Subject: Quadcopter for our light show fleet

Hello,

We fly light shows at night and run our own fleet. We need a new formation aircraft: a small quadcopter with a colour lamp underneath that an audience below can see. We will take about 1,000 a year.

Each aircraft flies a stored path on satellite position, with corrections from our ground station over 2.4 GHz Wi-Fi. It has to hold its place to about a decimetre in wind up to 8 m/s. A show needs 13 minutes of hover, and our charging plan for the field assumes 120 W in hover. The chargers and their leads are for 11.1 V lithium packs with XT60 plugs.

The lamp must take at least 5 W, mix red, green, blue and white, and hold full white through a whole flight. Some shows use a heavier lamp, so allow for another 0.1 kg hanging there. A shorter flight is fine in that case.

The aircraft stand ready on the field with their propellers on. Each must fit in a circle of 700 mm and under a shelf 130 mm high in the van. Ready to fly, it should weigh less than 1.2 kg.

We fly outdoors in dry weather, from -5 to 50 °C, often with dew on everything. Landings are not always gentle: a flat drop of 0.3 m must not bring the lamp to the ground or put the aircraft out of the show.

Between shows our crew changes batteries and damaged propellers on the field, in the dark, by hand and without tools. In the workshop they should be able to change one motor or its electronics with ordinary hand tools, and without taking the frame apart.

Please tell us openly where you had to compromise.

Regards,
Fleet manager

The designer's answer:

**Disc size first**

Hover power decides most of this aircraft, and it depends on weight and disc area. I budget 0.96 kg. Adding up the pieces with their leads gives nearer 1.02 kg, so I calculate with that. Each rotor then lifts 1.02 × 9.81 / 4 = 2.5 N.

The 700 mm circle would admit propellers of about 280 mm on a 420 mm motor circle. They would save some 15% of the induced power, but each arm grows by 30 mm and the frame gets heavier and softer. With 240 mm propellers the ideal power is about 12 W a rotor, 48 W in all. At an overall efficiency of 40% that is 120 W. Lamp and electronics add 8.4 W, so the smaller disc is enough only if the rotors reach 43%. Opposite motors stand 360 mm apart, neighbours 255 mm, and their discs clear each other by 14.6 mm. The span over the tips is 600 mm, so nothing needs to fold.

The pack is three cells, 11.1 V and 2.8 Ah, or 31 Wh. Thirteen minutes at 120 W takes 26 Wh and leaves about 15%; at 128 W it leaves 10%.

The motors are bought 2212 outrunners of 920 rpm/V, with the propeller directly on the bell. I expect hover at 4,900 rpm and 0.04 N m, against 0.10 N m rated and 0.15 N m peak. At 8,000 rpm thrust rises to 2.5 × (8,000/4,900)² = 6.7 N a rotor. That is 2.4 times the weight with the heavier lamp. I load the frame with 8 N a motor. Thrust pulls each shaft upward, against a clip and shim under the lower bearing.

Propellers must change by hand, so they are self-tightening: right-hand threads on the anticlockwise rotors, left-hand on the others. The price is that a rotor may never be braked electrically, since that would unscrew it. The speed controllers let it coast.

**A frame that stays off the rotors' beat**

A closed shell would need a large moulding and would hide what the crew has to reach. An open frame suits 1,000 a year and puts the electronics in the rotors' wash.

The simplest open frame is one thick cross. Take an arm 32 mm wide and 4 mm thick, free over 122 mm. Its stiffness is 3 × 69,000 × 171 / 122³ = 19.5 N/mm. With 76 g of motor, propeller and arm at its end it rings at about 80 Hz. The rotors hover at 82 Hz, so the aircraft would hover almost in resonance.

I split the same metal into two 2 mm crosses, 25 mm apart on posts. The first mode is then estimated at 109 Hz, still to be tested. The space between them takes the battery and the speed controllers.

In flight, strength is not the problem. The motor sits on the upper plate alone, 19 mm beyond the last pair of posts. There the net width is 18.7 mm beside the holes and the lead window, so 8 N gives 152 N mm over 12.5 mm³, or 12 MPa. The seat would yield at about 180 N.

The plates are aluminium 6061-T6, laser cut and anodised. Carbon laminate is about as stiff and would save some 100 g on the pair, but the shop doesn't cut it. The mass limit is met without it, and an aluminium arm bends in a crash where laminate cracks. I accept the weight.

**What goes where**

The battery is the heaviest single item. On top it would shade the satellite antenna, and underneath it would lengthen the legs and crowd the lamp. It goes between the plates, sliding in from the nose between four sleeved posts. The 43 × 22 mm pack has 1.5 mm to spare across and 2 mm above, for tolerance and swelling. A strap clamps each end. The slots in the upper plate are open to the edge, so a strap slips out sideways without being unthreaded. The XT60 plug is the only isolator.

Each speed controller stands on edge at one side of its arm. Laid flat, it would fill most of the arm's width and block the leads. On edge, its tabs sit in open notches in both plates, and its heat spreader stands 0.8 mm past them in the moving air. A cable tie round the arm presses on the spreader and holds the board. The controllers are rated 20 A for motors that peak at 15 A.

The flight controller lies on the upper plate, on rubber grommets under a moulded hood. Its satellite antenna has only plastic above it. Foam over the barometer keeps the wash from reading as height. The radio hangs under one arm, facing the ground station with no metal below it.

Under the lower plate comes the power board, then the lamp board facing down. The lamp takes about 0.8 A at 7.4 V, or 5.9 W. A 1.5 mm aluminium sheet behind it leads the heat through four columns of brass standoffs, two in each, into the frame.

The lamp's lowest point is 15.7 mm above the ground. The legs stand 140 mm from the centre, where both plates and a post share the blow. Under the motors they would push on the single upper plate. A 0.3 m drop with the heavier lamp brings 1.12 × 9.81 × 0.3 = 3.3 J. If frame and feet give 5 mm, the peak is 2 × 3.3 / 0.005 = 1,300 N, about 330 N a leg. Bent separately, the two plates would see 330 × 74 / 29.3 = 830 MPa at the arm's root window, three times their yield, so the posts must make them work as one.

Legs and leg posts are turned from 6 mm bar. One long screw runs up each leg, through the lower plate and into the post. Hood and diffuser are injection moulded, with draft and nearly even walls. All boards are still to be varnished against dew.

No lead crosses a moving joint. Each arm has a supply pair, a signal lead and three motor leads with a loop of slack. Where leads pass through the plates, rubber lines the openings.

**Building and mending it**

Posts, leg posts and legs go on the lower plate, then the upper plate closes the frame. Speed controllers slide in from the side. Each motor's plug goes down through its window, and four screws from below hold the motor. The lower plate stops at 165 mm from the centre, so a key reaches them. Power board, lamp, flight controller and hood follow, and propellers and battery come last. A motor or a speed controller comes out with the frame still closed.

**Check against the request**

- Circle of 700 mm: met, 600 mm with the blades at their widest.
- Height of 130 mm: met, 115 mm to the propeller nuts.
- Mass under 1.2 kg: met by estimate, about 1.02 kg with leads and 1.12 kg with the heavier lamp.
- 13 minutes at 120 W: to be tested. The sums give 128 W; if hover confirms that, larger propellers or lighter plates must follow. The heavier lamp raises the power to about 146 W and leaves some 11 minutes.
- Extra 0.1 kg: met on thrust, 2.4 times the weight. The buyer must still tell us its depth, as 15.7 mm is free below.
- Wind of 8 m/s: to be tested. I expect about 1 N of drag, a lean of 5 to 6°.
- Decimetre position: to be tested, with a corrected (RTK) receiver.
- Lamp of 5 W in four colours: met, 5.9 W. Full white through a flight: to be tested, with about 20 K of rise expected.
- Drop of 0.3 m: to be tested, once the arms' strength is worked out with the posts. If it falls short, the plates must be thicker or the feet softer. I expect the centre to sink about 5 mm of the 15.7 mm.
- -5 to 50 °C and dew: to be tested, also for flight time on a cold pack.
- 11.1 V, XT60 and 2.4 GHz Wi-Fi: met.
- Battery and propellers by hand, motor and electronics with hand tools: met. In the dark, the keyed plug and opposite threads prevent mix-ups.

The compromises are these. The aluminium plates cost 100 g, and so flight time. A hard climb passes the first frame mode at about 6,500 rpm; the shaking there must be measured, and posts added if it disturbs the sensors. The motor branches have no fuses, because one that blew would drop the aircraft. A bent arm means a new plate.

design.py (build123d, millimetres) builds the pieces and their assembly, and ends with product, the parts list, where each made piece names the folder of its shop programs. Its other words: bodies: what moves as one, the first standing still; joins: how the copies of a body hold; joints: a tree, each at 0 in the pose drawn; flexible: thin and springy; cables: drawn only; order: each copy with the way it comes from, and how far; show: about six seconds of the product at work; in_place: wound, tied or threaded where it sits; yearly: how many are made in a year; spec: the ratings, loads, sizes and flows of such a product; drives: what moves each axis; tools: tool points with their payload; balances: it walks, flies, swims or balances. Part 1 of 2:

FILE: design.py
"""Open-frame light show quadcopter: two cross plates on posts, four direct-drive rotors, a lamp underneath."""

import math

from build123d import *


# Arm sizes are (r, s): r out along the arm, s across it, anticlockwise. Centre sizes are (u, v): u toward the nose, v to its left.
NOSE_ANGLE = -45  # the nose points between the right and the near arm
ARM_ANGLES = (45, 135, 225, 315)  # right, far, left and near arm, from the nose
BLADE_ANGLES = (109, 5, 75, -29)

# Frame
MOTOR_R = 180
PLATE_T = 2
POST_L = 25
LOWER_Z = 42  # underside of the lower plate; the legs' lower ends keep the lamp over 15 off the ground
BAY_Z = LOWER_Z + PLATE_T
UPPER_Z = BAY_Z + POST_L
DECK_Z = UPPER_Z + PLATE_T
ARM_W = 32
CENTRE_W = 104
ROOT_BLEND = 25
SEAT_D = 29
SEAT_TAPER = 6  # degrees, from the arm's edge to the motor seat
LOWER_END = 165
LOWER_CORNER = 4
M3_CLEAR = 3.2
M2_CLEAR = 2.2
POST_D = 5
STRUT_D = 3.5
POST_S = 12
TIP_POSTS = [(161, POST_S), (161, -POST_S)]
BAY_POSTS = [(90, -POST_S), (122, -POST_S)]
STRUTS = [(151, POST_S), (151, -POST_S)]
STACK_PITCH = 50  # square of the centre posts, which carry the boards in the centre
STACK = [(a * STACK_PITCH / 2, b * STACK_PITCH / 2) for a, b in ((1, 1), (-1, 1), (-1, -1), (1, -1))]
POST_THREAD = 8
ROOT_WINDOW = (66, 22, 10)  # r, length, width
AIR_WINDOW = (119, 28, 10)  # in the upper plate: air for the speed controller, and a way to the radio screws
PHASE_WINDOW = (155, 16, 8)  # along the arm; it passes the motor's plug
LEAD_SLOT = (32.5, 32, 6)  # v, length, width, for the signal leads
CENTRE_WINDOW = 30  # in the upper plate
GUARD_WALL = 0.5  # rubber lining of the openings that leads pass
GUARD_LIP = 1

# Legs
LEG_R = 140
LEG_D = 6
LEG_POST_STEP = 12  # the post over each leg is as thick as the leg up to here
LEG_POST_D = 4.6  # above the step, with a wall round its thread
LEG_THREAD = 8.5  # to the tap's tip; the screws enter 6 at most
LEG_DRILL = 10
LEG_SCREW_L = 45
CAP_HEAD = (5.5, 3)  # ISO 4762, M3
EDGE_BREAK = 0.3
FOOT_D = (12, 9)  # at the sole and at the top
FOOT_SOLE = 2
FOOT_H = 12
LEG_Z = FOOT_SOLE + CAP_HEAD[1]
LEG_L = LOWER_Z - LEG_Z

# Motor: outrunner 2212, mounting face at z = 0; holes, seat and stud have the sizes of its data sheet
BELL_D = 28
BASE_H = 4.8
BASE_FLOOR = 4.3
BELL_GAP = 0.4
RING_TOP = 21
BELL_H = 24.5
BELL_EDGE = 1.8
BELL_CEILING = 22.5
MOTOR_H = 25  # to the propeller's seat
PROP_SEAT_D = 12
MOTOR_HOLES = [(8, 0), (-8, 0), (0, 9.5), (0, -9.5)]  # the 16 x 19 mm M3 cross of 22 mm motors
MOTOR_THREAD = 3.5  # most that a screw may enter
SHAFT_RELIEF = 8
STATOR_D = 22
STATOR_Z = 7.5
STATOR_H = 12
TEETH = 12
TOOTH_W = 1.7
COIL_R = (6.6, 10)
COIL_END = 2
MAGNETS = 14
MAGNET_ARC = 20
AIR_GAP = 0.25
RING_BORE = 25.8
TUBE_D = 11
SHAFT_D = 4
BEARING_D = 9  # bearing 684
BEARING_W = 4
BEARING_RACE = 5.6
BEARING_Z = (1.6, RING_TOP - BEARING_W)
CLIP_GROOVE = 3.2  # E-clip DIN 6799
CLIP_T = 0.6
SHIM_T = 0.5
STUD_D = 6  # M6 x 1
STUD_L = 12
PHASE_PITCH = 2.2
PHASE_Z = 2.2
PHASE_OUT = 14.5

# Self-tightening propeller 9443, with its dome nut moulded in; seat at z = 0
HUB_D = 15.5
HUB_WAIST = 8  # height of the widest line
HUB_H = 15
HUB_TOP_D = 11.4
HUB_BORE = 9
DRAFT = 1.5
BLADE_LAND = 0.3  # thickness of the edges
BLADE_STEP = 8
# chord, blade angle, leading edge ahead of the axis, its height, thickness, camber; a row every BLADE_STEP from the axis
BLADE_ROWS = [
    (11, 0, 5.5, HUB_WAIST, 3.6, 0),
    (11.5, 3, 5.6, 8.3, 3.5, 0.1),
    (16, 20, 6.8, 9.8, 3.1, 0.5),
    (22.5, 26, 8.8, 10.4, 2.7, 0.9),
    (27.5, 25.5, 10.5, 10.5, 2.4, 1.2),
    (29, 23.4, 11, 10.5, 2.3, 1.3),
    (28, 19.9, 10.8, 10.4, 2.2, 1.3),
    (26.2, 17.2, 10.2, 10.3, 2.1, 1.2),
    (24.3, 15.2, 9.6, 10.1, 1.9, 1.1),
    (22.4, 13.5, 8.9, 10, 1.8, 1),
    (20.5, 12.2, 8.2, 9.9, 1.7, 0.9),
    (18.6, 11.2, 7.4, 9.7, 1.6, 0.8),
    (16.7, 10.2, 6.6, 9.6, 1.5, 0.7),
    (14.8, 9.5, 5.7, 9.4, 1.4, 0.6),
    (12, 8.8, 4.2, 9.2, 1.3, 0.4),
    (5.5, 8.2, 0.6, 8.6, 1.2, 0.1),
]
AEROFOIL = [(0, 0, 0), (0, 0, 0.65), (1 / 6, 2 / 3, 1.3), (1 / 2, 2, 1.3), (1, 0, 0)]  # control points: share of chord, camber and thickness
NUT_D = 10.5
NUT_RIM = 1
NUT_DOME = 4
NUT_SHANK_L = 12.5
NUT_THREAD = 12  # the shaft enters 9.5, so that the hub seats first
NUT_DRILL = 14

# Speed controller, on edge at the anticlockwise side of each arm
BOARD_T = 1.6
ESC_R = 107.5
ESC_L = 47
ESC_H = 24.5
ESC_Z = BAY_Z + ESC_H / 2
ESC_TABS = [(-13, 6), (11, 8)]  # place and width; they lie in open notches of both plates
ESC_TAB_H = 1.9
NOTCH_CORNER = 1.6
NOTCH_LIP = 1
ESC_SUPPLY = [(-21, 9.2), (-21, 3.6)]  # plus, minus
ESC_OUTLET_X = 20.8  # the motor's socket
ESC_SIGNAL = (-20.2, -7, 180)  # sockets are (x, y, way the mouth faces)
WIRE_HOLE = 1.75
SPREADER = (19, 21, 1.5)
SPREADER_X = -6  # behind the transistors and their drivers, 4 clear of the supply's solder joints
BRIDGE_X = 0  # the six transistors
SPREADER_CORNER = 2
PAD_T = 0.5
PAD_W = 24  # the insulating pad stands out all round the spreader
PAD_X = -7
SPREADER_PROUD = 0.8  # past the plates, so that the tie presses the board into its notches
ESC_S = ARM_W / 2 + SPREADER_PROUD - SPREADER[2] - PAD_T  # back of the board
TIE_R = 102
TIE_W = 3.6
TIE_T = 1.2
TIE_HEAD = (6.2, 6.4, 4.6)

# Boards in the centre
STANDOFF_L = 6
STANDOFF_STUD = 6
STANDOFF_AF = 5.5
STANDOFF_DEPTH = 4.5
BOARD_W = 62
BOARD_CORNER = 6
FC_NOTCH = (34, 25)  # length, and how far from the middle it ends
GROMMET_HOLE = 8
GROMMET_D = 11
GROMMET_BORE = 5.9
GROMMET_SQUEEZE = 0.3  # of each flange, between deck and hood
FC_Z = DECK_Z + (STANDOFF_L - BOARD_T) / 2
FC_EDGE = 21.7
FC_ESC_U = 11.5
FC_ESCS = [(FC_ESC_U, FC_EDGE, 90), (-FC_ESC_U, FC_EDGE, 90), (-FC_ESC_U, -FC_EDGE, 270), (FC_ESC_U, -FC_EDGE, 270)]
FC_LINK = (0, FC_EDGE, 90)
FC_RADIO = (0, -FC_EDGE, 270)
PATCH = (25, 4)  # ceramic GNSS antenna
PATCH_FEED = (-1.8, 0)
PATCH_HOLE = 1
BAROMETER = (-8, -15.8)
WIND_FOAM = (8, 6, 8)  # under the hood, pressed on the barometer to keep the rotors' wash off it
POWER_T = 2
POWER_Z = LOWER_Z - STANDOFF_L  # back of the board; its parts face down
POWER_TONGUE = (50, 24)  # reach and width
POWER_INLET = (34, 0, 0)
POWER_OUTLET_U = 11.5
POWER_OUTLET_V = 17
POWER_OUTLETS = [(a * POWER_OUTLET_U, b * POWER_OUTLET_V, 90 * b) for a, b in ((1, -1), (-1, -1), (-1, 1), (1, 1))]
POWER_EDGE = -27.7
POWER_LINK = (POWER_EDGE, -13, 180)
POWER_LAMP = (POWER_EDGE, 1, 180)
LAMP_W = 58
LAMP_CORNER = 4
SINK_T = 1.5  # aluminium back of the lamp board; the standoffs carry its heat into the frame
SINK_TAPE_T = 0.2
SINK_NOTCH = (7, 13)  # depth and width, for the lamp's socket
LAMP_Z = POWER_Z - POWER_T - STANDOFF_L - SINK_T - SINK_TAPE_T  # back of the board; its diodes face down
LAMP_SOCKET = (-25.7, 14, 180)  # on the back
DIFFUSER_WALL = 1.2
DIFFUSER_D = 52
DIFFUSER_H = 9
DIFFUSER_EDGE = 6
HOOD_W = 78
HOOD_CORNER = 7
HOOD_Z = DECK_Z + 3
HOOD_H = 11
HOOD_EDGE = 2.5
HOOD_WALL = 1.5
WELL_D = 7.5
WELL_FLOOR = 2
WELL_BLEND = 0.8
COVER_HOLE = 3.4

# Battery and radio
BATTERY = (90, 43, 22)  # the bay leaves it 2 above and 1.5 across, for its tolerance and for swelling
BATTERY_EDGE = 3
BATTERY_LEADS = [(11, 6), (15, 6)]  # v and height of plus and minus
BATTERY_PORT_V = -12
PULL_TAB = (20, 12, 0.5)
SLEEVE_D = POST_D + 0.5  # smooth sleeves on the centre posts guide the battery
BATTERY_PAD = (84, 42, 1)  # under the whole flat of the battery
BATTERY_PAD_CORNER = 2
BATTERY_Z = BAY_Z + BATTERY_PAD[2]
STRAP_W = 10
STRAP_T = 1.2
STRAP_WRAP = 2  # how far the battery's ends stand out into the straps, which clamp it between them
STRAP_BAR = BATTERY[0] / 2 + STRAP_T - STRAP_WRAP  # u at which the straps bear in their slots
STRAP_SLOT = (13, 2)  # length and width
STRAP_MOUTH = 9  # v at which the upper slots open to the edge, so that a strap slips out sideways
RADIO = (28, 23, 16)
RADIO_AT = (121, 9.5)
RADIO_HOLES = [(RADIO_AT[0] + a * 9, 2) for a in (1, -1)]
RADIO_PORT_Z = 11  # below its top

# Plugs: JST GH, and Amass XT60, XT30 and MR30, to their makers' sizes
GH_PITCH = 1.25
GH_H = 4.25
GH_BACK = -1.6
GH_MOUTH = 2.45
GH_WALL = 0.6
GH_GRIP = 2.8
GH_REAR = GH_MOUTH + GH_GRIP
XT_WALL = 0.9
XT_POLES = (-1, 1)  # sides of plus and minus
# poles, width, height, pin pitch, pin and hole size, start and end of the body, depth of the joint, end of the plug, place and hole of the two mounting pegs
XT60 = dict(poles=2, w=15.6, h=8.2, pitch=7.2, pin=2.5, hole=2.7, start=4, end=16.4, joint=7.5, rear=25, peg=(6, 6.75), peg_hole=(1.7, 0.6))
XT30 = dict(poles=2, w=10.2, h=5.2, pitch=5, pin=1.7, hole=1.9, start=4, end=14.1, joint=5, rear=21, peg=(5, 5.5), peg_hole=(1, 1))
MR30 = dict(poles=3, w=11.5, h=5.2, pitch=3.5, pin=1.7, hole=1.9, start=0, end=11, joint=6, rear=17)  # upright on its board
ESC_PHASES = [(ESC_OUTLET_X, k * MR30["pitch"]) for k in (1, 0, -1)]

UP = (Align.CENTER, Align.CENTER, Align.MIN)
DOWN = (Align.CENTER, Align.CENTER, Align.MAX)
LEAN = math.tan(math.radians(DRAFT))
DRILL_POINT = 1 / math.tan(math.radians(59))


def turned(points, angle):
    """Points of a plan, turned about the origin."""
    c, s = math.cos(math.radians(angle)), math.sin(math.radians(angle))
    return [(x * c - y * s, x * s + y * c) for x, y in points]


def on_arms(points):
    """Points of one arm, repeated on all four, in centre sizes."""
    return [p for angle in ARM_ANGLES for p in turned(points, angle)]


def xt_pins(kind, socket):
    """Where the two legs of an XT socket pass through its board."""
    x, y, way = socket
    return [(x + a, y + b) for a, b in turned([(0, kind["pitch"] / 2), (0, -kind["pitch"] / 2)], way)]


def xt_pegs(kind, socket):
    """Where its two mounting pegs do."""
    (x, y, way), (ahead, across) = socket, kind["peg"]
    return [(x + a, y + b) for a, b in turned([(ahead, across), (ahead, -across)], way)]


# ---------------------------------------------------------------- frame

def cross_outline(arm):
    """Four arms, notched for their speed controllers and blended into the square centre."""
    with BuildSketch(mode=Mode.PRIVATE) as notched:
        add(arm)
        for x, width in ESC_TABS:
            with Locations((ESC_R + x, ESC_S - BOARD_T)):
                RectangleRounded(width + 2 * NOTCH_CORNER, ARM_W, NOTCH_CORNER, align=(Align.CENTER, Align.MIN), mode=Mode.SUBTRACT)
        fillet(notched.vertices().filter_by(lambda v: abs(v.X - ESC_R) < ESC_L / 2 and v.Y > ARM_W / 2 - 0.01), NOTCH_LIP)
    with BuildSketch(mode=Mode.PRIVATE) as cross:
        Rectangle(CENTRE_W, CENTRE_W)
        with PolarLocations(0, 4, ARM_ANGLES[0]):
            add(notched.sketch)
        fillet(cross.vertices().filter_by(lambda v: math.hypot(v.X, v.Y) < 0.75 * CENTRE_W), ROOT_BLEND)
    return cross.sketch


def shared_openings():
    """Windows and slots that both plates have."""
    with BuildSketch(mode=Mode.PRIVATE) as openings:
        with PolarLocations(0, 4, ARM_ANGLES[0]):
            with Locations((ROOT_WINDOW[0], 0)):
                SlotOverall(*ROOT_WINDOW[1:])
        with Locations((0, LEAD_SLOT[0]), (0, -LEAD_SLOT[0])):
            SlotOverall(*LEAD_SLOT[1:])
        with PolarLocations(STRAP_BAR - STRAP_SLOT[1] / 2, 2):
            SlotOverall(*STRAP_SLOT, rotation=90)
    return openings.sketch


def strap_mouth():
    """The way from a strap's slot to the plate's edge."""
    width = STRAP_SLOT[1]
    with BuildSketch(mode=Mode.PRIVATE) as mouth:
        with Locations((STRAP_BAR - width, 0)):
            Rectangle(width, STRAP_MOUTH + width, align=Align.MIN)
        with Locations((STRAP_BAR - width, STRAP_MOUTH)):
            Rectangle(CENTRE_W / 2 - STRAP_BAR + 2 * width, width, align=Align.MIN)
        fillet(mouth.vertices().filter_by(lambda v: v.Y > 1 and v.X < CENTRE_W / 2), width / 2)
    return mouth.sketch


POST_PLACES = on_arms(TIP_POSTS) + on_arms(BAY_POSTS) + STACK
LEG_PLACES = on_arms([(LEG_R, 0)])


def make_upper_plate():
    taper = math.radians(SEAT_TAPER)
    touch = (MOTOR_R + SEAT_D / 2 * math.sin(taper), SEAT_D / 2 * math.cos(taper))
    shoulder = touch[0] - (ARM_W / 2 - touch[1]) / math.tan(taper)
    with BuildSketch() as arm:
        with BuildLine():
            Polyline(touch, (shoulder, ARM_W / 2), (0, ARM_W / 2), (0, -ARM_W / 2), (shoulder, -ARM_W / 2), (touch[0], -touch[1]))
            ThreePointArc((touch[0], -touch[1]), (MOTOR_R + SEAT_D / 2, 0), touch)
        make_face()
    with BuildPart() as plate:
        extrude(cross_outline(arm.sketch), amount=PLATE_T, dir=(0, 0, 1))
        extrude(shared_openings(), amount=PLATE_T, mode=Mode.SUBTRACT)
        with BuildSketch():
            Circle(CENTRE_WINDOW / 2)
            with PolarLocations(AIR_WINDOW[0], 4, ARM_ANGLES[0]):
                SlotOverall(*AIR_WINDOW[1:])
            with PolarLocations(PHASE_WINDOW[0], 4, ARM_ANGLES[0]):
                SlotOverall(*PHASE_WINDOW[1:])
            with PolarLocations(0, 2):
                add(strap_mouth())
            with PolarLocations(MOTOR_R, 4, ARM_ANGLES[0]):
                Circle(SHAFT_RELIEF / 2)
        extrude(amount=PLATE_T, mode=Mode.SUBTRACT)
        fillet(plate.edges().filter_by(Axis.Z).filter_by(lambda e: abs(abs(e.center().X) - CENTRE_W / 2) < 0.01 and abs(e.center().Y) < STRAP_MOUTH + STRAP_SLOT[1] + 0.01), NOTCH_LIP)
        with Locations(*POST_PLACES, *LEG_PLACES, *on_arms([(MOTOR_R + x, y) for x, y in MOTOR_HOLES])):
            Hole(M3_CLEAR / 2)
        with Locations(*on_arms(STRUTS)):
            Hole(M2_CLEAR / 2)
    return plate.part


def make_lower_plate():
    with BuildSketch() as arm:
        Rectangle(LOWER_END, ARM_W, align=(Align.MIN, Align.CENTER))
        fillet(arm.vertices().group_by(Axis.X)[-1], LOWER_CORNER)
    with BuildPart() as plate:
        extrude(cross_outline(arm.sketch), amount=PLATE_T, dir=(0, 0, 1))
        extrude(shared_openings(), amount=PLATE_T, mode=Mode.SUBTRACT)
        with Locations(*POST_PLACES, *LEG_PLACES):
            Hole(M3_CLEAR / 2)
        with Locations(*on_arms(STRUTS), *turned(RADIO_HOLES, ARM_ANGLES[3])):
            Hole(M2_CLEAR / 2)
    return plate.part


def edge_guard(length, width):
    """A U-channel laid round a slot; the plate's underside is at z = 0."""
    with BuildPart() as guard:
        with BuildSketch(Plane.XY.offset(-GUARD_WALL), Plane.XY.offset(PLATE_T)):
            SlotOverall(length + 2 * GUARD_LIP, width + 2 * GUARD_LIP)
        extrude(amount=GUARD_WALL)
        with BuildSketch():
            SlotOverall(length, width)
        extrude(amount=PLATE_T)
        with BuildSketch():
            SlotOverall(length - 2 * GUARD_WALL, width - 2 * GUARD_WALL)
        extrude(amount=2 * PLATE_T, both=True, mode=Mode.SUBTRACT)
    return guard.part


def make_slot_guard():
    return edge_guard(*LEAD_SLOT[1:])


def make_window_guard():
    return edge_guard(*PHASE_WINDOW[1:])


def round_spacer(outside, thread):
    with BuildPart() as spacer:
        Cylinder(outside / 2, POST_L, align=UP)
        chamfer(spacer.edges().filter_by(GeomType.CIRCLE), 0.2)
        Cylinder(thread / 2, POST_THREAD, align=UP, mode=Mode.SUBTRACT)
        with Locations((0, 0, POST_L)):
            Cylinder(thread / 2, POST_THREAD, align=DOWN, mode=Mode.SUBTRACT)
    return spacer.part


def make_post():
    return round_spacer(POST_D, 3)


def make_strut():
    return round_spacer(STRUT_D, 2)


def make_leg_post():
    """It stands between the plates over a leg; M3, blind, at both ends."""
    with BuildPart() as post:
        Cylinder(LEG_D / 2, LEG_POST_STEP, align=UP)
        Cylinder(LEG_POST_D / 2, POST_L, align=UP)
        chamfer(post.edges().group_by(Axis.Z)[0], EDGE_BREAK)
        with BuildSketch(Plane.XZ):
            hole = [(0, 0), (1.5, 0), (1.5, LEG_THREAD), (1.25, LEG_THREAD), (1.25, LEG_DRILL), (0, LEG_DRILL + 1.25 * DRILL_POINT)]
            Polygon(*hole, align=None)
            Polygon(*[(r, POST_L - z) for r, z in reversed(hole)], align=None)
        revolve(axis=Axis.Z, mode=Mode.SUBTRACT)
    return post.part


def make_leg():
    """One screw runs up through it into the leg post, and clamps the lower plate between the two."""
    with BuildPart() as leg:
        Cylinder(LEG_D / 2, LEG_L, align=UP)
        chamfer(leg.edges().filter_by(GeomType.CIRCLE), EDGE_BREAK)
        Hole(M3_CLEAR / 2)
    return leg.part


def make_foot():
    with BuildPart() as foot:
        Cone(FOOT_D[0] / 2, FOOT_D[1] / 2, FOOT_H, align=UP)
        fillet(foot.edges().group_by(Axis.Z)[0], 1)
        with Locations((0, 0, FOOT_SOLE)):
            Cylinder(LEG_D / 2 - 0.25, FOOT_H, align=UP, mode=Mode.SUBTRACT)  # stretched over the leg
    return foot.part


# ---------------------------------------------------------------- motor

def make_motor_base():
    with BuildPart() as base:
        Cylinder(BELL_D / 2, BASE_H, align=UP)
        chamfer(base.edges().group_by(Axis.Z)[0], 0.8)
        with Locations((0, 0, BASE_FLOOR)):
            Cylinder(RING_BORE / 2, BASE_H, align=UP, mode=Mode.SUBTRACT)
        Cylinder(TUBE_D / 2 + 0.5, STATOR_Z, align=UP)  # shoulder under the stator
        Cylinder(TUBE_D / 2, RING_TOP, align=UP)
        with BuildSketch():  # air windows between the four tapped arms
            with PolarLocations(9.8, 4, 45):
                RectangleRounded(5, 6.5, 2)
        extrude(amount=BASE_H, mode=Mode.SUBTRACT)
        with Locations((0, 0, 2.6)):  # vents in the rim
            with PolarLocations(BELL_D / 2 - 1, 4, 45):
                Box(4, 5, 1.8, mode=Mode.SUBTRACT)
        with Locations((-BELL_D / 2, 0, 1)):  # way out for the leads
            Box(8, 3 * PHASE_PITCH + 0.4, BASE_H, align=UP, mode=Mode.SUBTRACT)
        with Locations(*MOTOR_HOLES):
            Cylinder(1.5, BASE_H, align=UP, mode=Mode.SUBTRACT)
        Cylinder(BEARING_D / 2 - 0.7, RING_TOP, align=UP, mode=Mode.SUBTRACT)
        Cylinder(BEARING_D / 2, BEARING_Z[0] + BEARING_W, align=UP, mode=Mode.SUBTRACT)
        with Locations((0, 0, BEARING_Z[1])):
            Cylinder(BEARING_D / 2, BEARING_W, align=UP, mode=Mode.SUBTRACT)
    return base.part


def make_motor_stator():
    with BuildPart() as stator:
        with BuildSketch(Plane.XY.offset(STATOR_Z)):
            Circle(STATOR_D / 2)
            Circle(COIL_R[1] + 0.3, mode=Mode.SUBTRACT)
            with PolarLocations(STATOR_D / 2, TEETH, 180 / TEETH):
                Rectangle(3, 1.2, mode=Mode.SUBTRACT)  # slot openings
            with PolarLocations(sum(COIL_R) / 2, TEETH):
                Rectangle(COIL_R[1] - COIL_R[0] + 1.2, TOOTH_W)
            Circle(COIL_R[0] - 0.1)
            Circle(TUBE_D / 2, mode=Mode.SUBTRACT)
        extrude(amount=STATOR_H)
    return stator.part


def make_motor_windings():
    low = STATOR_Z - COIL_END
    with BuildPart() as coil:
        with BuildSketch(Plane.YZ.offset(COIL_R[0])):
            SlotOverall(STATOR_H + COIL_END, 3.1, rotation=90)
        with BuildSketch(Plane.YZ.offset(COIL_R[1])):
            SlotOverall(STATOR_H + 2 * COIL_END, 4.8, rotation=90)
        loft()
        Box(STATOR_D, TOOTH_W, STATOR_H, mode=Mode.SUBTRACT)
    with BuildPart() as windings:
        with Locations((0, 0, STATOR_Z + STATOR_H / 2)):
            with PolarLocations(0, TEETH):
                add(coil.part)
        with BuildSketch(Plane.XY.offset(low - 0.4)):  # links from coil to coil
            Circle(COIL_R[1] - 0.3)
            Circle(COIL_R[1] - 1.7, mode=Mode.SUBTRACT)
        extrude(amount=1)
        with BuildSketch(Plane.XZ):  # the three leads in their sleeve
            Polygon((-PHASE_OUT, PHASE_Z - 1), (-10.1, PHASE_Z - 1), (-10.1, low - 0.9), (-8.8, low - 0.9), (-8.8, low - 0.1), (-10.6, low - 0.1), (-10.6, low - 0.9), (-11.6, PHASE_Z + 1), (-PHASE_OUT, PHASE_Z + 1), align=None)
        extrude(amount=1.5 * PHASE_PITCH, both=True)
    return windings.part


def plain_ring(outside, bore, height):
    with BuildPart() as ring:
        Cylinder(outside / 2, height, align=UP)
        Cylinder(bore / 2, height, align=UP, mode=Mode.SUBTRACT)
    return ring.part


def make_bearing_outer():
    return plain_ring(BEARING_D, BEARING_RACE + 0.2, BEARING_W)


def make_bearing_inner():
    return plain_ring(BEARING_RACE, SHAFT_D, BEARING_W)


def make_motor_shim():
    return plain_ring(BEARING_RACE, SHAFT_D, SHIM_T)


def make_motor_flux_ring():
    return plain_ring(BELL_D, RING_BORE, RING_TOP - BASE_H - BELL_GAP)


def make_motor_magnet():
    with BuildPart() as magnet:
        with BuildSketch(Plane.XZ):
            with Locations((STATOR_D / 2 + AIR_GAP, STATOR_Z)):
                Rectangle((RING_BORE - STATOR_D) / 2 - AIR_GAP, STATOR_H, align=Align.MIN)
        revolve(axis=Axis.Z, revolution_arc=MAGNET_ARC)
    return magnet.part


def make_motor_bell():
    room = STATOR_D / 2 + 0.5
    with BuildPart() as bell:
        with BuildSketch(Plane.XZ) as section:
            Polygon((STUD_D / 2, BELL_CEILING), (room, BELL_CEILING), (room, RING_TOP - 1.4), (RING_BORE / 2, RING_TOP - 1.4), (RING_BORE / 2, RING_TOP),
                    (BELL_D / 2, RING_TOP), (BELL_D / 2, BELL_H), (PROP_SEAT_D / 2, BELL_H), (PROP_SEAT_D / 2, MOTOR_H), (STUD_D / 2, MOTOR_H), align=None)
            fillet(section.vertices().group_by(Axis.X)[-1].sort_by(Axis.Y)[-1], BELL_EDGE)
        revolve(axis=Axis.Z)
        with BuildSketch(Plane.XY.offset(BELL_CEILING)):  # air windows between six spokes
            with PolarLocations(9.2, 6):
                RectangleRounded(3.8, 6, 1.5)
        extrude(amount=BELL_H - BELL_CEILING, mode=Mode.SUBTRACT)
    return bell.part


def make_motor_shaft():
    with BuildPart() as shaft:
        with Locations((0, 0, 0.1)):
            Cylinder(SHAFT_D / 2, RING_TOP, align=UP)
        with Locations((0, 0, BELL_CEILING)):
            Cylinder(BEARING_RACE / 2, BELL_CEILING - RING_TOP, align=DOWN)  # shoulder on the upper bearing
            Cylinder(STUD_D / 2 + 1, 1, align=DOWN)  # collar, against which the nut clamps hub and bell
            Cylinder(STUD_D / 2, MOTOR_H + STUD_L - BELL_CEILING, align=UP)
        chamfer(shaft.edges().group_by(Axis.Z)[-1], 0.6)
        with Locations((0, 0, BEARING_Z[0] - SHIM_T)):  # groove for the clip
            Cylinder(SHAFT_D / 2, CLIP_T, align=DOWN, mode=Mode.SUBTRACT)
            Cylinder(CLIP_GROOVE / 2, CLIP_T, align=DOWN)
    return shaft.part


def make_motor_clip():
    with BuildPart() as clip:
        with BuildSketch():
            Circle(3.5)
            Circle(CLIP_GROOVE / 2, mode=Mode.SUBTRACT)
            Polygon((0, 0), (3.6, -3.6), (3.6, 3.6), align=None, mode=Mode.SUBTRACT)
        extrude(amount=CLIP_T)
    return clip.part


# ---------------------------------------------------------------- propellers

def blade_point(k, hand, share, rise):
    """A point of blade row k, at a share of the chord and so far over the chord line. Hand 1 turns anticlockwise."""
    chord, angle, ahead, height = BLADE_ROWS[k][:4]
    return (k * BLADE_STEP, hand * (ahead - share * chord * math.cos(math.radians(angle))), height - share * chord * math.sin(math.radians(angle)) + rise)


def blade_section(k, hand):
    thickness, camber = BLADE_ROWS[k][4:]
    back, face = ([blade_point(k, hand, a, b * camber + side * (BLADE_LAND + c * (thickness - BLADE_LAND)) / 2) for a, b, c in AEROFOIL] for side in (1, -1))
    with BuildLine(mode=Mode.PRIVATE) as outline:
        Bezier(*back)
        Line(back[-1], face[-1])
        Bezier(*face[::-1])
        Line(face[0], back[0])
    return Face(Wire(outline.edges()))


def propeller(hand):
    sections = [blade_section(k, hand) for k in range(len(BLADE_ROWS))]
    with BuildPart() as blade:
        loft(sections)
    with BuildPart() as prop:
        with BuildSketch(Plane.YZ):
            with BuildLine():
                waist = (HUB_D / 2, HUB_WAIST)
                Polyline((HUB_TOP_D / 2, HUB_H), (0, HUB_H), (0, 0), (HUB_D / 2 - HUB_WAIST * LEAN, 0), waist)
                TangentArc(waist, (HUB_TOP_D / 2, HUB_H), tangent=(-LEAN, 1))
            make_face()
        revolve(axis=Axis.Z)
        with PolarLocations(0, 2):
            add(blade.part)
        Cylinder(HUB_BORE / 2, HUB_H, align=UP, mode=Mode.SUBTRACT)
    return prop.part


def make_propeller_anticlockwise():
    return propeller(1)


def make_propeller_clockwise():
    return propeller(-1)


NUT_DOME_R = ((NUT_D / 2) ** 2 + (NUT_DOME - NUT_RIM) ** 2) / (2 * (NUT_DOME - NUT_RIM))


def make_dome_nut():
    """The underside of its head is at z = 0; the hub is moulded round its shank."""
    end, core = -NUT_SHANK_L, STUD_D / 2 - 0.5
    with BuildPart() as nut:
        with BuildSketch(Plane.XZ):
            with BuildLine():
                Polyline((0, NUT_DOME), (0, end + NUT_DRILL + core * DRILL_POINT), (core, end + NUT_DRILL), (core, end + NUT_THREAD), (STUD_D / 2, end + NUT_THREAD), (STUD_D / 2, end),
                         (HUB_BORE / 2, end), (HUB_BORE / 2, 0), (NUT_D / 2, 0), (NUT_D / 2, NUT_RIM))
                RadiusArc((NUT_D / 2, NUT_RIM), (0, NUT_DOME), -NUT_DOME_R)
            make_face()
        revolve(axis=Axis.Z)
    return nut.part


# ---------------------------------------------------------------- boards and what lies on them

def make_speed_controller_board():
    with BuildPart() as board:
        with BuildSketch() as outline:
            Rectangle(ESC_L, ESC_H)
            for x, width in ESC_TABS:
                with Locations((x, 0)):
                    Rectangle(width - 0.4, ESC_H + 2 * ESC_TAB_H)
            fillet(outline.vertices(), 0.5)
        extrude(amount=BOARD_T)
        with Locations(*ESC_SUPPLY):
            Hole(WIRE_HOLE / 2)
        with Locations(*ESC_PHASES):
            Hole(MR30["hole"] / 2)
    return board.part


def rounded_slab(length, width, thickness, corner):
    with BuildPart() as slab:
        with BuildSketch():
            RectangleRounded(length, width, corner)
        extrude(amount=thickness)
    return slab.part


def make_heat_spreader():
    return rounded_slab(*SPREADER, SPREADER_CORNER)


def make_thermal_pad():
    return rounded_slab(PAD_W, PAD_W, PAD_T, SPREADER_CORNER)


def make_cable_tie():
    """Drawn round both plates and over the heat spreader."""
    height, edge, crown = DECK_Z - LOWER_Z, ARM_W / 2, SPREADER[1] / 2 + 0.25
    with BuildPart() as tie:
        with BuildSketch(Plane.YZ):
            bundle = Polygon((-edge, -height / 2), (edge, -height / 2), (edge + SPREADER_PROUD, -crown), (edge + SPREADER_PROUD, crown), (edge, height / 2), (-edge, height / 2), align=None)
            offset(amount=TIE_T)
            add(bundle, mode=Mode.SUBTRACT)
        extrude(amount=TIE_W / 2, both=True)
        with BuildSketch(Plane.XY.offset(height / 2)):
            with Locations((0, ARM_W / 2 - TIE_HEAD[1] / 2)):
                RectangleRounded(*TIE_HEAD[:2], 1.2)
        extrude(amount=TIE_HEAD[2])
        with Locations((0, ARM_W / 2 - TIE_HEAD[1] / 2, height / 2 + TIE_HEAD[2])):  # mouth of the ratchet
            Box(TIE_W + 0.6, 2 * TIE_T, 1, align=DOWN, mode=Mode.SUBTRACT)
    return tie.part


def make_flight_controller_board():
    with BuildPart() as board:
        with BuildSketch() as outline:
            RectangleRounded(BOARD_W, BOARD_W, BOARD_CORNER)
            with Locations((0, BOARD_W / 2), (0, -BOARD_W / 2)):
                Rectangle(FC_NOTCH[0], BOARD_W - 2 * FC_NOTCH[1], mode=Mode.SUBTRACT)
            fillet(outline.vertices().filter_by(lambda v: abs(abs(v.X) - FC_NOTCH[0] / 2) < 0.01), 1)
        extrude(amount=BOARD_T)
        with Locations(*STACK):
            Hole(GROMMET_HOLE / 2)
        with Locations(PATCH_FEED):
            Hole(PATCH_HOLE / 2)
    return board.part


def make_patch_antenna():
    with BuildPart() as patch:
        with BuildSketch():
            RectangleRounded(PATCH[0], PATCH[0], 2)
        extrude(amount=PATCH[1] - 0.1)
        Box(PATCH[0] - 5, PATCH[0] - 5, PATCH[1], align=UP)  # silver electrode
        with Locations(PATCH_FEED):
            Cylinder(PATCH_HOLE / 2 - 0.1, BOARD_T + 0.6, align=DOWN)
    return patch.part


def make_wind_foam():
    return rounded_slab(*WIND_FOAM, 0.5)


def make_grommet():
    flange = (STANDOFF_L - BOARD_T) / 2 + GROMMET_SQUEEZE
    with BuildPart() as grommet:
        with Locations((0, 0, -GROMMET_SQUEEZE), (0, 0, (STANDOFF_L + BOARD_T) / 2)):
            Cylinder(GROMMET_D / 2, flange, align=UP)
        fillet(grommet.edges().filter_by(GeomType.CIRCLE), 0.6)
        Cylinder(GROMMET_HOLE / 2, STANDOFF_L, align=UP)
        Hole(GROMMET_BORE / 2)
    return grommet.part


def make_power_board():
    with BuildPart() as board:
        with BuildSketch() as outline:
            RectangleRounded(BOARD_W, BOARD_W, BOARD_CORNER)
            Rectangle(*POWER_TONGUE, align=(Align.MIN, Align.CENTER))
            fillet(outline.vertices().filter_by(lambda v: abs(abs(v.Y) - POWER_TONGUE[1] / 2) < 0.01), 2)
        extrude(amount=POWER_T)
        with Locations(*STACK):
            Hole(M3_CLEAR / 2)
        with Locations(*xt_pins(XT60, POWER_INLET)):
            Hole(XT60["hole"] / 2)
        with Locations(*[p for outlet in POWER_OUTLETS for p in xt_pins(XT30, outlet)]):
            Hole(XT30["hole"] / 2)
        with Locations(*[p for outlet in POWER_OUTLETS for p in xt_pegs(XT30, outlet)]):
            Hole(XT30["peg_hole"][0] / 2)
        with BuildSketch():
            with Locations(*xt_pegs(XT60, POWER_INLET)):
                SlotOverall(*XT60["peg_hole"])
        extrude(amount=POWER_T, mode=Mode.SUBTRACT)
    return board.part


def make_lamp_board():
    with BuildPart() as board:
        with BuildSketch():
            RectangleRounded(LAMP_W, LAMP_W, LAMP_CORNER)
        extrude(amount=BOARD_T)
        with Locations(*STACK):
            Hole(M3_CLEAR / 2)
    return board.part


def lamp_backing(thickness):
    """A sheet on the back of the lamp board, notched round its socket."""
    with BuildPart() as backing:
        with BuildSketch() as outline:
            RectangleRounded(LAMP_W, LAMP_W, LAMP_CORNER)
            with Locations((-LAMP_W / 2, LAMP_SOCKET[1])):
                Rectangle(2 * SINK_NOTCH[0], SINK_NOTCH[1], mode=Mode.SUBTRACT)
            fillet(outline.vertices().filter_by(lambda v: v.X < 0 and abs(v.Y - LAMP_SOCKET[1]) < SINK_NOTCH[1] / 2 + 0.01), 1)
        extrude(amount=thickness)
        with Locations(*STACK):
            Hole(COVER_HOLE / 2)
    return backing.part


def make_lamp_heat_sink():
    return lamp_backing(SINK_T)


def make_lamp_thermal_tape():
    return lamp_backing(SINK_TAPE_T)


def diffuser_dome(inset):
    """The dome's outside, or the room in it."""
    radius, height = DIFFUSER_D / 2 - inset, DIFFUSER_H - inset
    with BuildPart(mode=Mode.PRIVATE) as dome:
        Cone(radius, radius - 2 * LEAN * height, height, align=UP)
        fillet(dome.edges().group_by(Axis.Z)[-1], DIFFUSER_EDGE - inset)
    return dome.part


def make_diffuser():
    with BuildPart() as diffuser:
        with BuildSketch():
            RectangleRounded(LAMP_W, LAMP_W, LAMP_CORNER)
        extrude(amount=DIFFUSER_WALL)
        add(diffuser_dome(0))
        add(diffuser_dome(DIFFUSER_WALL), mode=Mode.SUBTRACT)
        with Locations(*STACK):
            Hole(COVER_HOLE / 2)
    return diffuser.part


def hood_body(inset):
    """The hood's outside, or the room in it."""
    with BuildPart(mode=Mode.PRIVATE) as body:
        with BuildSketch():
            RectangleRounded(HOOD_W - 2 * inset, HOOD_W - 2 * inset, HOOD_CORNER - inset)
        extrude(amount=HOOD_H - inset, taper=DRAFT)
        fillet(body.edges().group_by(Axis.Z)[-1], HOOD_EDGE - inset)
    return body.part


WELL_Z = DECK_Z + STANDOFF_L - HOOD_Z  # where the wells stand on the standoffs


def make_hood():
    depth = HOOD_H - WELL_Z
    with BuildPart() as hood:
        add(hood_body(0))
        add(hood_body(HOOD_WALL), mode=Mode.SUBTRACT)
        with Locations(*[(u, v, WELL_Z) for u, v in STACK]):  # screw wells, whose floors also retain the grommets
            Cone(WELL_D / 2 + HOOD_WALL, WELL_D / 2 + HOOD_WALL + depth * LEAN, depth, align=UP)
            with Locations((0, 0, WELL_FLOOR)):
                Cone(WELL_D / 2, WELL_D / 2 + depth * LEAN, depth, align=UP, mode=Mode.SUBTRACT)
            Hole(COVER_HOLE / 2)
        rings = hood.edges().filter_by(GeomType.CIRCLE).filter_by(lambda e: e.is_closed and e.radius > COVER_HOLE / 2 + 0.1)
        fillet(rings.filter_by_position(Axis.Z, WELL_Z + WELL_FLOOR - 0.1, HOOD_H - HOOD_WALL + 0.1), WELL_BLEND)
    return hood.part


def make_standoff():
    with BuildPart() as standoff:
        Cylinder(0.59 * STANDOFF_AF, STANDOFF_L, align=UP)
        chamfer(standoff.edges().filter_by(GeomType.CIRCLE), 0.08 * STANDOFF_AF)
        with BuildSketch():
            RegularPolygon(STANDOFF_AF / 2, 6, major_radius=False, rotation=30)
        extrude(amount=STANDOFF_L, mode=Mode.INTERSECT)
        with Locations((0, 0, STANDOFF_L)):
            Cylinder(1.5, STANDOFF_DEPTH, align=DOWN, mode=Mode.SUBTRACT)
        Cylinder(1.2, 0.75, align=DOWN)  # undercut
        with Locations((0, 0, -0.75)):
            Cylinder(1.5, STANDOFF_STUD - 0.75, align=DOWN)
        chamfer(standoff.edges().group_by(Axis.Z)[0], EDGE_BREAK)
    return standoff.part


# ---------------------------------------------------------------- battery, radio, plugs

def make_battery():
    with BuildPart() as battery:
        Box(*BATTERY, align=UP)
        fillet(battery.edges(), BATTERY_EDGE)
        with Locations((BATTERY[0] / 2, BATTERY_PORT_V, BATTERY[2] / 2)):  # balance port, JST XH
            Box(10, 11, 4.5, mode=Mode.SUBTRACT)
        with Locations((BATTERY[0] / 2, BATTERY_PORT_V, BATTERY_EDGE + 1)):
            Box(*PULL_TAB, align=(Align.MIN, Align.CENTER, Align.MIN))
    return battery.part


def make_post_sleeve():
    return plain_ring(SLEEVE_D, POST_D, POST_L)


def make_battery_pad():
    return rounded_slab(*BATTERY_PAD, BATTERY_PAD_CORNER)


def make_battery_strap():
    """Its eye stays on the lower plate's bar. It rises round the battery's end, slips into the upper plate's open slot, and closes on itself outside."""
    span, height = CENTRE_W / 2 - STRAP_BAR, DECK_Z - LOWER_Z
    with BuildPart() as strap:
        with BuildSketch(Plane.XZ):
            with Locations((STRAP_BAR + span / 2, height / 2)):
                RectangleRounded(span + 2 * STRAP_T, height + 2 * STRAP_T, STRAP_T)
                Rectangle(span, height, mode=Mode.SUBTRACT)
            with Locations((STRAP_BAR, PLATE_T)):  # the eye
                Rectangle(span, STRAP_T, align=Align.MIN)
            with Locations((CENTRE_W / 2 + 1.5 * STRAP_T, height / 2)):  # hook and loop overlap
                Rectangle(STRAP_T, POST_L - 4)
            with Locations((0, BATTERY_Z - LOWER_Z + BATTERY[2] / 2)):  # the run that the battery bends outward
                RectangleRounded(BATTERY[0] + 2 * STRAP_T, BATTERY[2] + 2 * STRAP_T, BATTERY_EDGE + STRAP_T)
                RectangleRounded(BATTERY[0], BATTERY[2], BATTERY_EDGE, mode=Mode.SUBTRACT)
            with Locations((STRAP_BAR - STRAP_T, height / 2)):
                Rectangle(CENTRE_W, 2 * height, align=(Align.MAX, Align.CENTER), mode=Mode.SUBTRACT)
        extrude(amount=STRAP_W / 2, both=True)
    return strap.part


def make_radio():
    """Its top is at z = 0, and its port faces -x."""
    with BuildPart() as radio:
        Box(*RADIO, align=DOWN)
        fillet(radio.edges().filter_by(Axis.Z), 2)
        chamfer(radio.edges().group_by(Axis.Z)[0], 1)
        with Locations(*[(r - RADIO_AT[0], s - RADIO_AT[1]) for r, s in RADIO_HOLES]):
            Cylinder(1, 5, align=DOWN, mode=Mode.SUBTRACT)
        add(Pos(GH_MOUTH - RADIO[0] / 2, 0, -RADIO_PORT_Z) * Rot(0, 0, 180) * gh_room(6), mode=Mode.SUBTRACT)
    return radio.part


def gh_width(ways):
    return (ways - 1) * GH_PITCH + 4.5


def gh_room(ways):
    """The room that the plug takes in its socket, with the window for its latch."""
    with BuildPart(mode=Mode.PRIVATE) as room:
        with Locations((GH_MOUTH, 0, GH_WALL)):
            Box(GH_MOUTH - GH_BACK - GH_WALL, gh_width(ways) - 2, GH_H - 2 * GH_WALL, align=(Align.MAX, Align.CENTER, Align.MIN))
        with Locations((0.9, 0, GH_H)):
            Box(1.2, 2.2, GH_WALL, align=DOWN)
    return room.part


def gh_socket(ways):
    """Side entry, its mouth toward +x; the origin is that of its footprint."""
    with BuildPart() as socket:
        with Locations((GH_BACK, 0, 0)):
            Box(GH_MOUTH - GH_BACK, gh_width(ways), GH_H, align=(Align.MIN, Align.CENTER, Align.MIN))
            with GridLocations(0, GH_PITCH, 1, ways):  # solder tails
                Box(0.8, 0.3, 0.3, align=(Align.MAX, Align.CENTER, Align.MIN))
        add(gh_room(ways), mode=Mode.SUBTRACT)
    return socket.part


def gh_plug(ways):
    with BuildPart() as plug:
        with Locations((GH_BACK + GH_WALL, 0, GH_WALL)):
            Box(GH_REAR - GH_BACK - GH_WALL, gh_width(ways) - 2, GH_H - 2 * GH_WALL, align=(Align.MIN, Align.CENTER, Align.MIN))
        with Locations((GH_REAR, 0, GH_H - GH_WALL - 0.6)):  # room under the latch arm
            Box(GH_REAR - GH_BACK - GH_WALL - 0.8, gh_width(ways), 0.5, align=(Align.MAX, Align.CENTER, Align.MAX), mode=Mode.SUBTRACT)
        with BuildSketch(Plane.XZ):  # barb
            Polygon((0.4, GH_H - GH_WALL), (1.45, GH_H - GH_WALL), (1.45, GH_H - GH_WALL + 0.35), (1.2, GH_H - GH_WALL + 0.35), align=None)
        extrude(amount=1, both=True)
    return plug.part


def xt_profile(kind, inset):
    """The keyed outline of an XT plug: two corners on the minus side are cut off."""
    with BuildSketch(mode=Mode.PRIVATE) as profile:
        with Locations((0, kind["h"] / 2)):
            Rectangle(kind["w"] - 2 * inset, kind["h"] - 2 * inset)
        chamfer(profile.vertices().group_by(Axis.X)[-1], kind["h"] / 3 - 0.6 * inset)
    return profile.sketch


def xt_half(kind, start, end, shroud, joint_from):
    """One half of an Amass pair: a shroud with its pins, or the nose that enters it."""
    at = Plane.YZ.offset(joint_from)
    with BuildPart(mode=Mode.PRIVATE) as nose:
        extrude(at * xt_profile(kind, XT_WALL), amount=kind["joint"])
        with BuildSketch(at):
            with Locations((0, kind["h"] / 2)):
                with GridLocations(kind["pitch"], 0, kind["poles"], 1):
                    Circle(kind["pin"] * 0.6)
        extrude(amount=kind["joint"], mode=Mode.SUBTRACT)
    with BuildPart(mode=Mode.PRIVATE) as half:
        extrude(Plane.YZ.offset(start) * xt_profile(kind, 0), amount=end - start)
        add(nose.part, mode=Mode.SUBTRACT if shroud else Mode.ADD)
    return half.part


def xt_socket(kind, shroud):
    """Right-angled, its mouth toward +x; the origin lies between its legs, on the board."""
    joint_from = kind["end"] - kind["joint"]
    with BuildPart() as socket:
        add(xt_half(kind, kind["start"], kind["end"] if shroud else joint_from, shroud, joint_from))
        with GridLocations(0, kind["pitch"], 1, 2):
            with Locations((0, 0, -POWER_T - 0.8)):
                Cylinder(kind["pin"] / 2, POWER_T + 0.8 + kind["h"] / 2, align=UP)
            with Locations((-kind["pin"] / 2 - 0.1, 0, kind["h"] / 2)):
                Box(kind["start"] + kind["pin"] / 2 + 0.2, kind["pin"] + 0.2, kind["pin"], align=(Align.MIN, Align.CENTER, Align.CENTER))
        with Locations((kind["peg"][0], 0, 0)):  # ears, and the pegs that take the plug's pull
            Box(2, 2 * kind["peg"][1] + 2, kind["h"] / 3, align=UP)
            with GridLocations(0, 2 * kind["peg"][1], 1, 2):
                Box(0.6 * kind["peg_hole"][0], 0.6 * kind["peg_hole"][1], POWER_T + 0.4, align=DOWN)
    return socket.part


def xt_plug(kind, shroud):
    joint_from = kind["end"] - kind["joint"]
    with BuildPart() as plug:
        add(xt_half(kind, joint_from if shroud else kind["end"], kind["rear"], shroud, joint_from))
        with Locations((kind["rear"] - 3, 0, kind["h"])):  # grip
            Box(3, kind["w"] / 2, 0.8, mode=Mode.SUBTRACT)
    return plug.part


def make_battery_socket():
    return xt_socket(XT60, True)


def make_battery_plug():
    return xt_plug(XT60, False)


def make_power_socket():
    return xt_socket(XT30, False)


def make_power_plug():
    return xt_plug(XT30, True)


def make_motor_socket():
    """Its mouth is toward +x, and the board lies behind x = 0."""
    joint_from = MR30["end"] - MR30["joint"]
    with BuildPart() as socket:
        add(xt_half(MR30, MR30["start"], joint_from, False, joint_from))
        with BuildSketch(Plane.YZ):
            with Locations((0, MR30["h"] / 2)):
                with GridLocations(MR30["pitch"], 0, MR30["poles"], 1):
                    Circle(MR30["pin"] / 2)
        extrude(amount=-BOARD_T - 0.8)
    return socket.part


def make_motor_plug():
    return xt_plug(MR30, True)


# ---------------------------------------------------------------- screws

def screw(d, length, head_d, head_h, key, domed):
    with BuildPart() as part:
        Cylinder(d / 2, length, align=DOWN)
        chamfer(part.edges().group_by(Axis.Z)[0], 0.12 * d)
        Cylinder(head_d / 2, head_h, align=UP)
        if domed:
            fillet(part.edges().group_by(Axis.Z)[-1], 0.8 * head_h)
        else:
            chamfer(part.edges().group_by(Axis.Z)[-1], 0.1 * head_h)
        with BuildSketch(Plane.XY.offset(head_h)):
            RegularPolygon(key / 2, 6, major_radius=False)
        extrude(amount=-0.55 * head_h, mode=Mode.SUBTRACT)
    return part.part


def make_button_screw():
    return screw(3, 6, 5.7, 1.65, 2, True)


def make_motor_screw():
    return screw(3, 5, 5.7, 1.65, 2, True)


def make_lamp_screw():
    return screw(3, 8, 5.7, 1.65, 2, True)


def make_cap_screw():
    return screw(3, 6, *CAP_HEAD, 2.5, False)


def make_leg_screw():
    return screw(3, LEG_SCREW_L, *CAP_HEAD, 2.5, False)


def make_small_screw():
    with BuildPart() as part:
        Cylinder(1, 6, align=DOWN)
        chamfer(part.edges().group_by(Axis.Z)[0], 0.24)
        Cylinder(2, 1.6, align=UP)
        fillet(part.edges().group_by(Axis.Z)[-1], 0.8)
        with Locations((0, 0, 1.6)):
            with PolarLocations(0, 2, 0, 180):
                Box(2, 0.5, 1, align=DOWN, mode=Mode.SUBTRACT)
    return part.part


# ---------------------------------------------------------------- where things stand

NOSE = Rot(0, 0, NOSE_ANGLE)
FLIP = Rot(180, 0, 0)
ARMS = [NOSE * Rot(0, 0, angle) for angle in ARM_ANGLES]
MOTORS = [arm * Pos(MOTOR_R, 0, DECK_Z) for arm in ARMS]
ROTORS = [Pos(motor.position) * Rot(0, 0, angle) for motor, angle in zip(MOTORS, BLADE_ANGLES)]
ESCS = [arm * Pos(ESC_R, ESC_S, ESC_Z) * Rot(90, 0, 0) for arm in ARMS]
FC = NOSE * Pos(0, 0, FC_Z)
POWER = NOSE * Pos(0, 0, POWER_Z) * FLIP
LAMP = NOSE * Pos(0, 0, LAMP_Z) * FLIP
RADIO_PLACE = ARMS[3] * Pos(*RADIO_AT, LOWER_Z)


def seated(board, thickness, socket):
    """A socket on the parts side of a board."""
    return board * Pos(socket[0], socket[1], thickness) * Rot(0, 0, socket[2])


def above(points, z=DECK_Z):
    return [NOSE * Pos(u, v, z) for u, v in points]


def below(points, z=LOWER_Z):
    return [place * FLIP for place in above(points, z)]


RIGHT_HAND, LEFT_HAND = slice(0, 4, 2), slice(1, 4, 2)  # the arms whose rotors turn anticlockwise, and clockwise
MOTOR_SOCKETS = [esc * Pos(ESC_OUTLET_X + MR30["h"] / 2, 0, BOARD_T) * Rot(0, -90, 0) for esc in ESCS]
INLET = seated(POWER, POWER_T, POWER_INLET)
OUTLETS = [seated(POWER, POWER_T, socket) for socket in POWER_OUTLETS]
TWO_WAYS = [seated(esc, BOARD_T, ESC_SIGNAL) for esc in ESCS] + [seated(FC, BOARD_T, socket) for socket in FC_ESCS]
SIX_WAYS = [seated(POWER, POWER_T, POWER_LAMP), seated(LAMP, 0, LAMP_SOCKET) * FLIP, seated(FC, BOARD_T, FC_RADIO)]
RADIO_PORT = RADIO_PLACE * Pos(GH_MOUTH - RADIO[0] / 2, 0, -RADIO_PORT_Z) * Rot(0, 0, 180)
EIGHT_WAYS = [seated(POWER, POWER_T, POWER_LINK), seated(FC, BOARD_T, FC_LINK)]

if __name__ == "__main__":
    post, strut, leg, foot, standoff, grommet = make_post(), make_strut(), make_leg(), make_foot(), make_standoff(), make_grommet()
    button, short_screw, cap, long_screw, small = make_button_screw(), make_motor_screw(), make_cap_screw(), make_leg_screw(), make_small_screw()
    leg_post, lamp_screw, slot_guard, window_guard = make_leg_post(), make_lamp_screw(), make_slot_guard(), make_window_guard()
    base, stator, windings, outer, inner = make_motor_base(), make_motor_stator(), make_motor_windings(), make_bearing_outer(), make_bearing_inner()
    bell, ring, magnet, shaft, shim, clip = make_motor_bell(), make_motor_flux_ring(), make_motor_magnet(), make_motor_shaft(), make_motor_shim(), make_motor_clip()

    anticlockwise, clockwise, nut = make_propeller_anticlockwise(), make_propeller_clockwise(), make_dome_nut()
    esc, pad, spreader, tie = make_speed_controller_board(), make_thermal_pad(), make_heat_spreader(), make_cable_tie()
    power_socket, power_plug, strap, sleeve = make_power_socket(), make_power_plug(), make_battery_strap(), make_post_sleeve()
    motor_socket, motor_plug = make_motor_socket(), make_motor_plug()
    sockets, plugs = {n: gh_socket(n) for n in (2, 6, 8)}, {n: gh_plug(n) for n in (2, 6, 8)}
    assembly = Compound(children=[
        NOSE * Pos(0, 0, LOWER_Z) * make_lower_plate(),  # Lower plate-1
        NOSE * Pos(0, 0, UPPER_Z) * make_upper_plate(),  # Upper plate-1
        *[NOSE * Pos(0, side * LEAD_SLOT[0], z) * slot_guard for z in (LOWER_Z, UPPER_Z) for side in (1, -1)],  # Slot guard
        *[arm * Pos(PHASE_WINDOW[0], 0, UPPER_Z) * window_guard for arm in ARMS],  # Window guard
        *[place * post for place in above(POST_PLACES, BAY_Z)],  # Post
        *[place * strut for place in above(on_arms(STRUTS), BAY_Z)],  # Strut
        *[place * button for place in below(on_arms(TIP_POSTS + BAY_POSTS)) + above(on_arms(BAY_POSTS))],  # Frame screw, thread lock
        *[place * cap for place in above(on_arms(TIP_POSTS) + LEG_PLACES)],  # Tip screw, thread lock
        *[place * small for place in below(on_arms(STRUTS)) + above(on_arms(STRUTS))],  # Strut screw, thread lock
        *[arm * Pos(LEG_R, 0, BAY_Z) * leg_post for arm in ARMS],  # Leg post
        *[arm * Pos(LEG_R, 0, LEG_Z) * FLIP * long_screw for arm in ARMS],  # Leg screw, thread lock
        *[arm * Pos(LEG_R, 0, LEG_Z) * leg for arm in ARMS],  # Leg
        *[arm * Pos(LEG_R, 0, 0) * foot for arm in ARMS],  # Foot
        *[motor * base for motor in MOTORS[RIGHT_HAND]],  # Motor base
        *[motor * stator for motor in MOTORS[RIGHT_HAND]],  # Motor stator
        *[motor * windings for motor in MOTORS[RIGHT_HAND]],  # Motor windings
        *[motor * Pos(0, 0, z) * outer for motor in MOTORS[RIGHT_HAND] for z in BEARING_Z],  # Motor bearing outer ring
        *[rotor * Pos(0, 0, z) * inner for rotor in ROTORS[RIGHT_HAND] for z in BEARING_Z],  # Motor bearing inner ring
        *[rotor * shaft for rotor in ROTORS[RIGHT_HAND]],  # Motor shaft
        *[rotor * Pos(0, 0, BEARING_Z[0] - SHIM_T) * shim for rotor in ROTORS[RIGHT_HAND]],  # Motor shim
        *[rotor * Pos(0, 0, BEARING_Z[0] - SHIM_T - CLIP_T) * clip for rotor in ROTORS[RIGHT_HAND]],  # Motor clip
        *[rotor * bell for rotor in ROTORS[RIGHT_HAND]],  # Motor bell
        *[rotor * Pos(0, 0, BASE_H + BELL_GAP) * ring for rotor in ROTORS[RIGHT_HAND]],  # Motor flux ring
        *[rotor * Rot(0, 0, k * 360 / MAGNETS) * magnet for rotor in ROTORS[RIGHT_HAND] for k in range(MAGNETS)],  # Motor magnet
        *[motor * base for motor in MOTORS[LEFT_HAND]],  # Left-hand motor base
        *[motor * stator for motor in MOTORS[LEFT_HAND]],  # Left-hand motor stator
        *[motor * windings for motor in MOTORS[LEFT_HAND]],  # Left-hand motor windings
        *[motor * Pos(0, 0, z) * outer for motor in MOTORS[LEFT_HAND] for z in BEARING_Z],  # Left-hand motor bearing outer ring
        *[rotor * Pos(0, 0, z) * inner for rotor in ROTORS[LEFT_HAND] for z in BEARING_Z],  # Left-hand motor bearing inner ring
        *[rotor * shaft for rotor in ROTORS[LEFT_HAND]],  # Left-hand motor shaft
        *[rotor * Pos(0, 0, BEARING_Z[0] - SHIM_T) * shim for rotor in ROTORS[LEFT_HAND]],  # Left-hand motor shim
        *[rotor * Pos(0, 0, BEARING_Z[0] - SHIM_T - CLIP_T) * clip for rotor in ROTORS[LEFT_HAND]],  # Left-hand motor clip
        *[rotor * bell for rotor in ROTORS[LEFT_HAND]],  # Left-hand motor bell
        *[rotor * Pos(0, 0, BASE_H + BELL_GAP) * ring for rotor in ROTORS[LEFT_HAND]],  # Left-hand motor flux ring
        *[rotor * Rot(0, 0, k * 360 / MAGNETS) * magnet for rotor in ROTORS[LEFT_HAND] for k in range(MAGNETS)],  # Left-hand motor magnet
        *[motor * Pos(x, y, -PLATE_T) * FLIP * short_screw for motor in MOTORS for x, y in MOTOR_HOLES],  # Motor screw, thread lock
        *[rotor * Pos(0, 0, MOTOR_H) * anticlockwise for rotor in ROTORS[RIGHT_HAND]],  # Anticlockwise propeller
        *[rotor * Pos(0, 0, MOTOR_H) * clockwise for rotor in ROTORS[LEFT_HAND]],  # Clockwise propeller
        *[rotor * Pos(0, 0, MOTOR_H + HUB_H) * nut for rotor in ROTORS[RIGHT_HAND]],  # Right-hand dome nut
        *[rotor * Pos(0, 0, MOTOR_H + HUB_H) * nut for rotor in ROTORS[LEFT_HAND]],  # Left-hand dome nut
        *[place * esc for place in ESCS],  # Speed controller board
        *[place * Pos(PAD_X, 0, -PAD_T) * pad for place in ESCS],  # Thermal pad
        *[place * Pos(SPREADER_X, 0, -PAD_T - SPREADER[2]) * spreader for place in ESCS],  # Heat spreader
        *[arm * Pos(TIE_R, 0, (LOWER_Z + DECK_Z) / 2) * tie for arm in ARMS],  # Cable tie
        *[place * standoff for place in above(STACK) + below(STACK) + below(STACK, POWER_Z - POWER_T)],  # Standoff, thread lock
        *[place * grommet for place in above(STACK)],  # Damping grommet
        FC * make_flight_controller_board(),  # Flight controller board-1
        FC * Pos(0, 0, BOARD_T) * make_patch_antenna(),  # Patch antenna-1
        NOSE * Pos(0, 0, HOOD_Z) * make_hood(),  # Hood-1
        NOSE * Pos(*BAROMETER, HOOD_Z + HOOD_H - HOOD_WALL - WIND_FOAM[2]) * make_wind_foam(),  # Barometer foam-1
        POWER * make_power_board(),  # Power board-1
        LAMP * Pos(0, 0, -SINK_TAPE_T - SINK_T) * make_lamp_heat_sink(),  # Lamp heat sink-1
        LAMP * Pos(0, 0, -SINK_TAPE_T) * make_lamp_thermal_tape(),  # Lamp thermal tape-1
        LAMP * make_lamp_board(),  # Lamp board-1
        LAMP * Pos(0, 0, BOARD_T) * make_diffuser(),  # Lamp diffuser-1
        *[place * button for place in above(STACK, HOOD_Z + WELL_Z + WELL_FLOOR)],  # Cover screw, nylon patch
        *[place * lamp_screw for place in below(STACK, LAMP_Z - BOARD_T - DIFFUSER_WALL)],  # Lamp screw, nylon patch
        RADIO_PLACE * make_radio(),  # Radio-1
        *[ARMS[3] * Pos(r, s, BAY_Z) * small for r, s in RADIO_HOLES],  # Radio screw, nylon patch
        NOSE * Pos(0, 0, BAY_Z) * make_battery_pad(),  # Battery pad-1
        NOSE * Pos(0, 0, BATTERY_Z) * make_battery(),  # Battery-1
        *[NOSE * Rot(0, 0, end) * Pos(0, 0, LOWER_Z) * strap for end in (0, 180)],  # Battery strap
        *[place * sleeve for place in above(STACK, BAY_Z)],  # Post sleeve
        INLET * make_battery_socket(),  # Battery socket-1
        INLET * make_battery_plug(),  # Battery plug-1
        *[place * power_socket for place in OUTLETS],  # Power socket
        *[place * power_plug for place in OUTLETS],  # Power plug
        *[place * motor_socket for place in MOTOR_SOCKETS],  # Motor socket
        *[place * motor_plug for place in MOTOR_SOCKETS],  # Motor plug
        *[place * sockets[2] for place in TWO_WAYS],  # Two-way socket
        *[place * plugs[2] for place in TWO_WAYS],  # Two-way plug
        *[place * sockets[6] for place in SIX_WAYS],  # Six-way socket
        *[place * plugs[6] for place in SIX_WAYS + [RADIO_PORT]],  # Six-way plug
        *[place * sockets[8] for place in EIGHT_WAYS],  # Eight-way socket
        *[place * plugs[8] for place in EIGHT_WAYS],  # Eight-way plug
    ])


# ---------------------------------------------------------------- the product

def named(piece, *numbers):
    """Copies of a piece: the first so many, or from one number to another."""
    first, last = (1, *numbers)[-2:]
    return [f"{piece}-{n}" for n in range(first, last + 1)]


def spot(place, *point):
    return [round(c, 2) for c in (place * Pos(*point)).position]


def way(place, *direction):
    return [round(c, 4) for c in ((place * Pos(*direction)).position - place.position).normalized()]
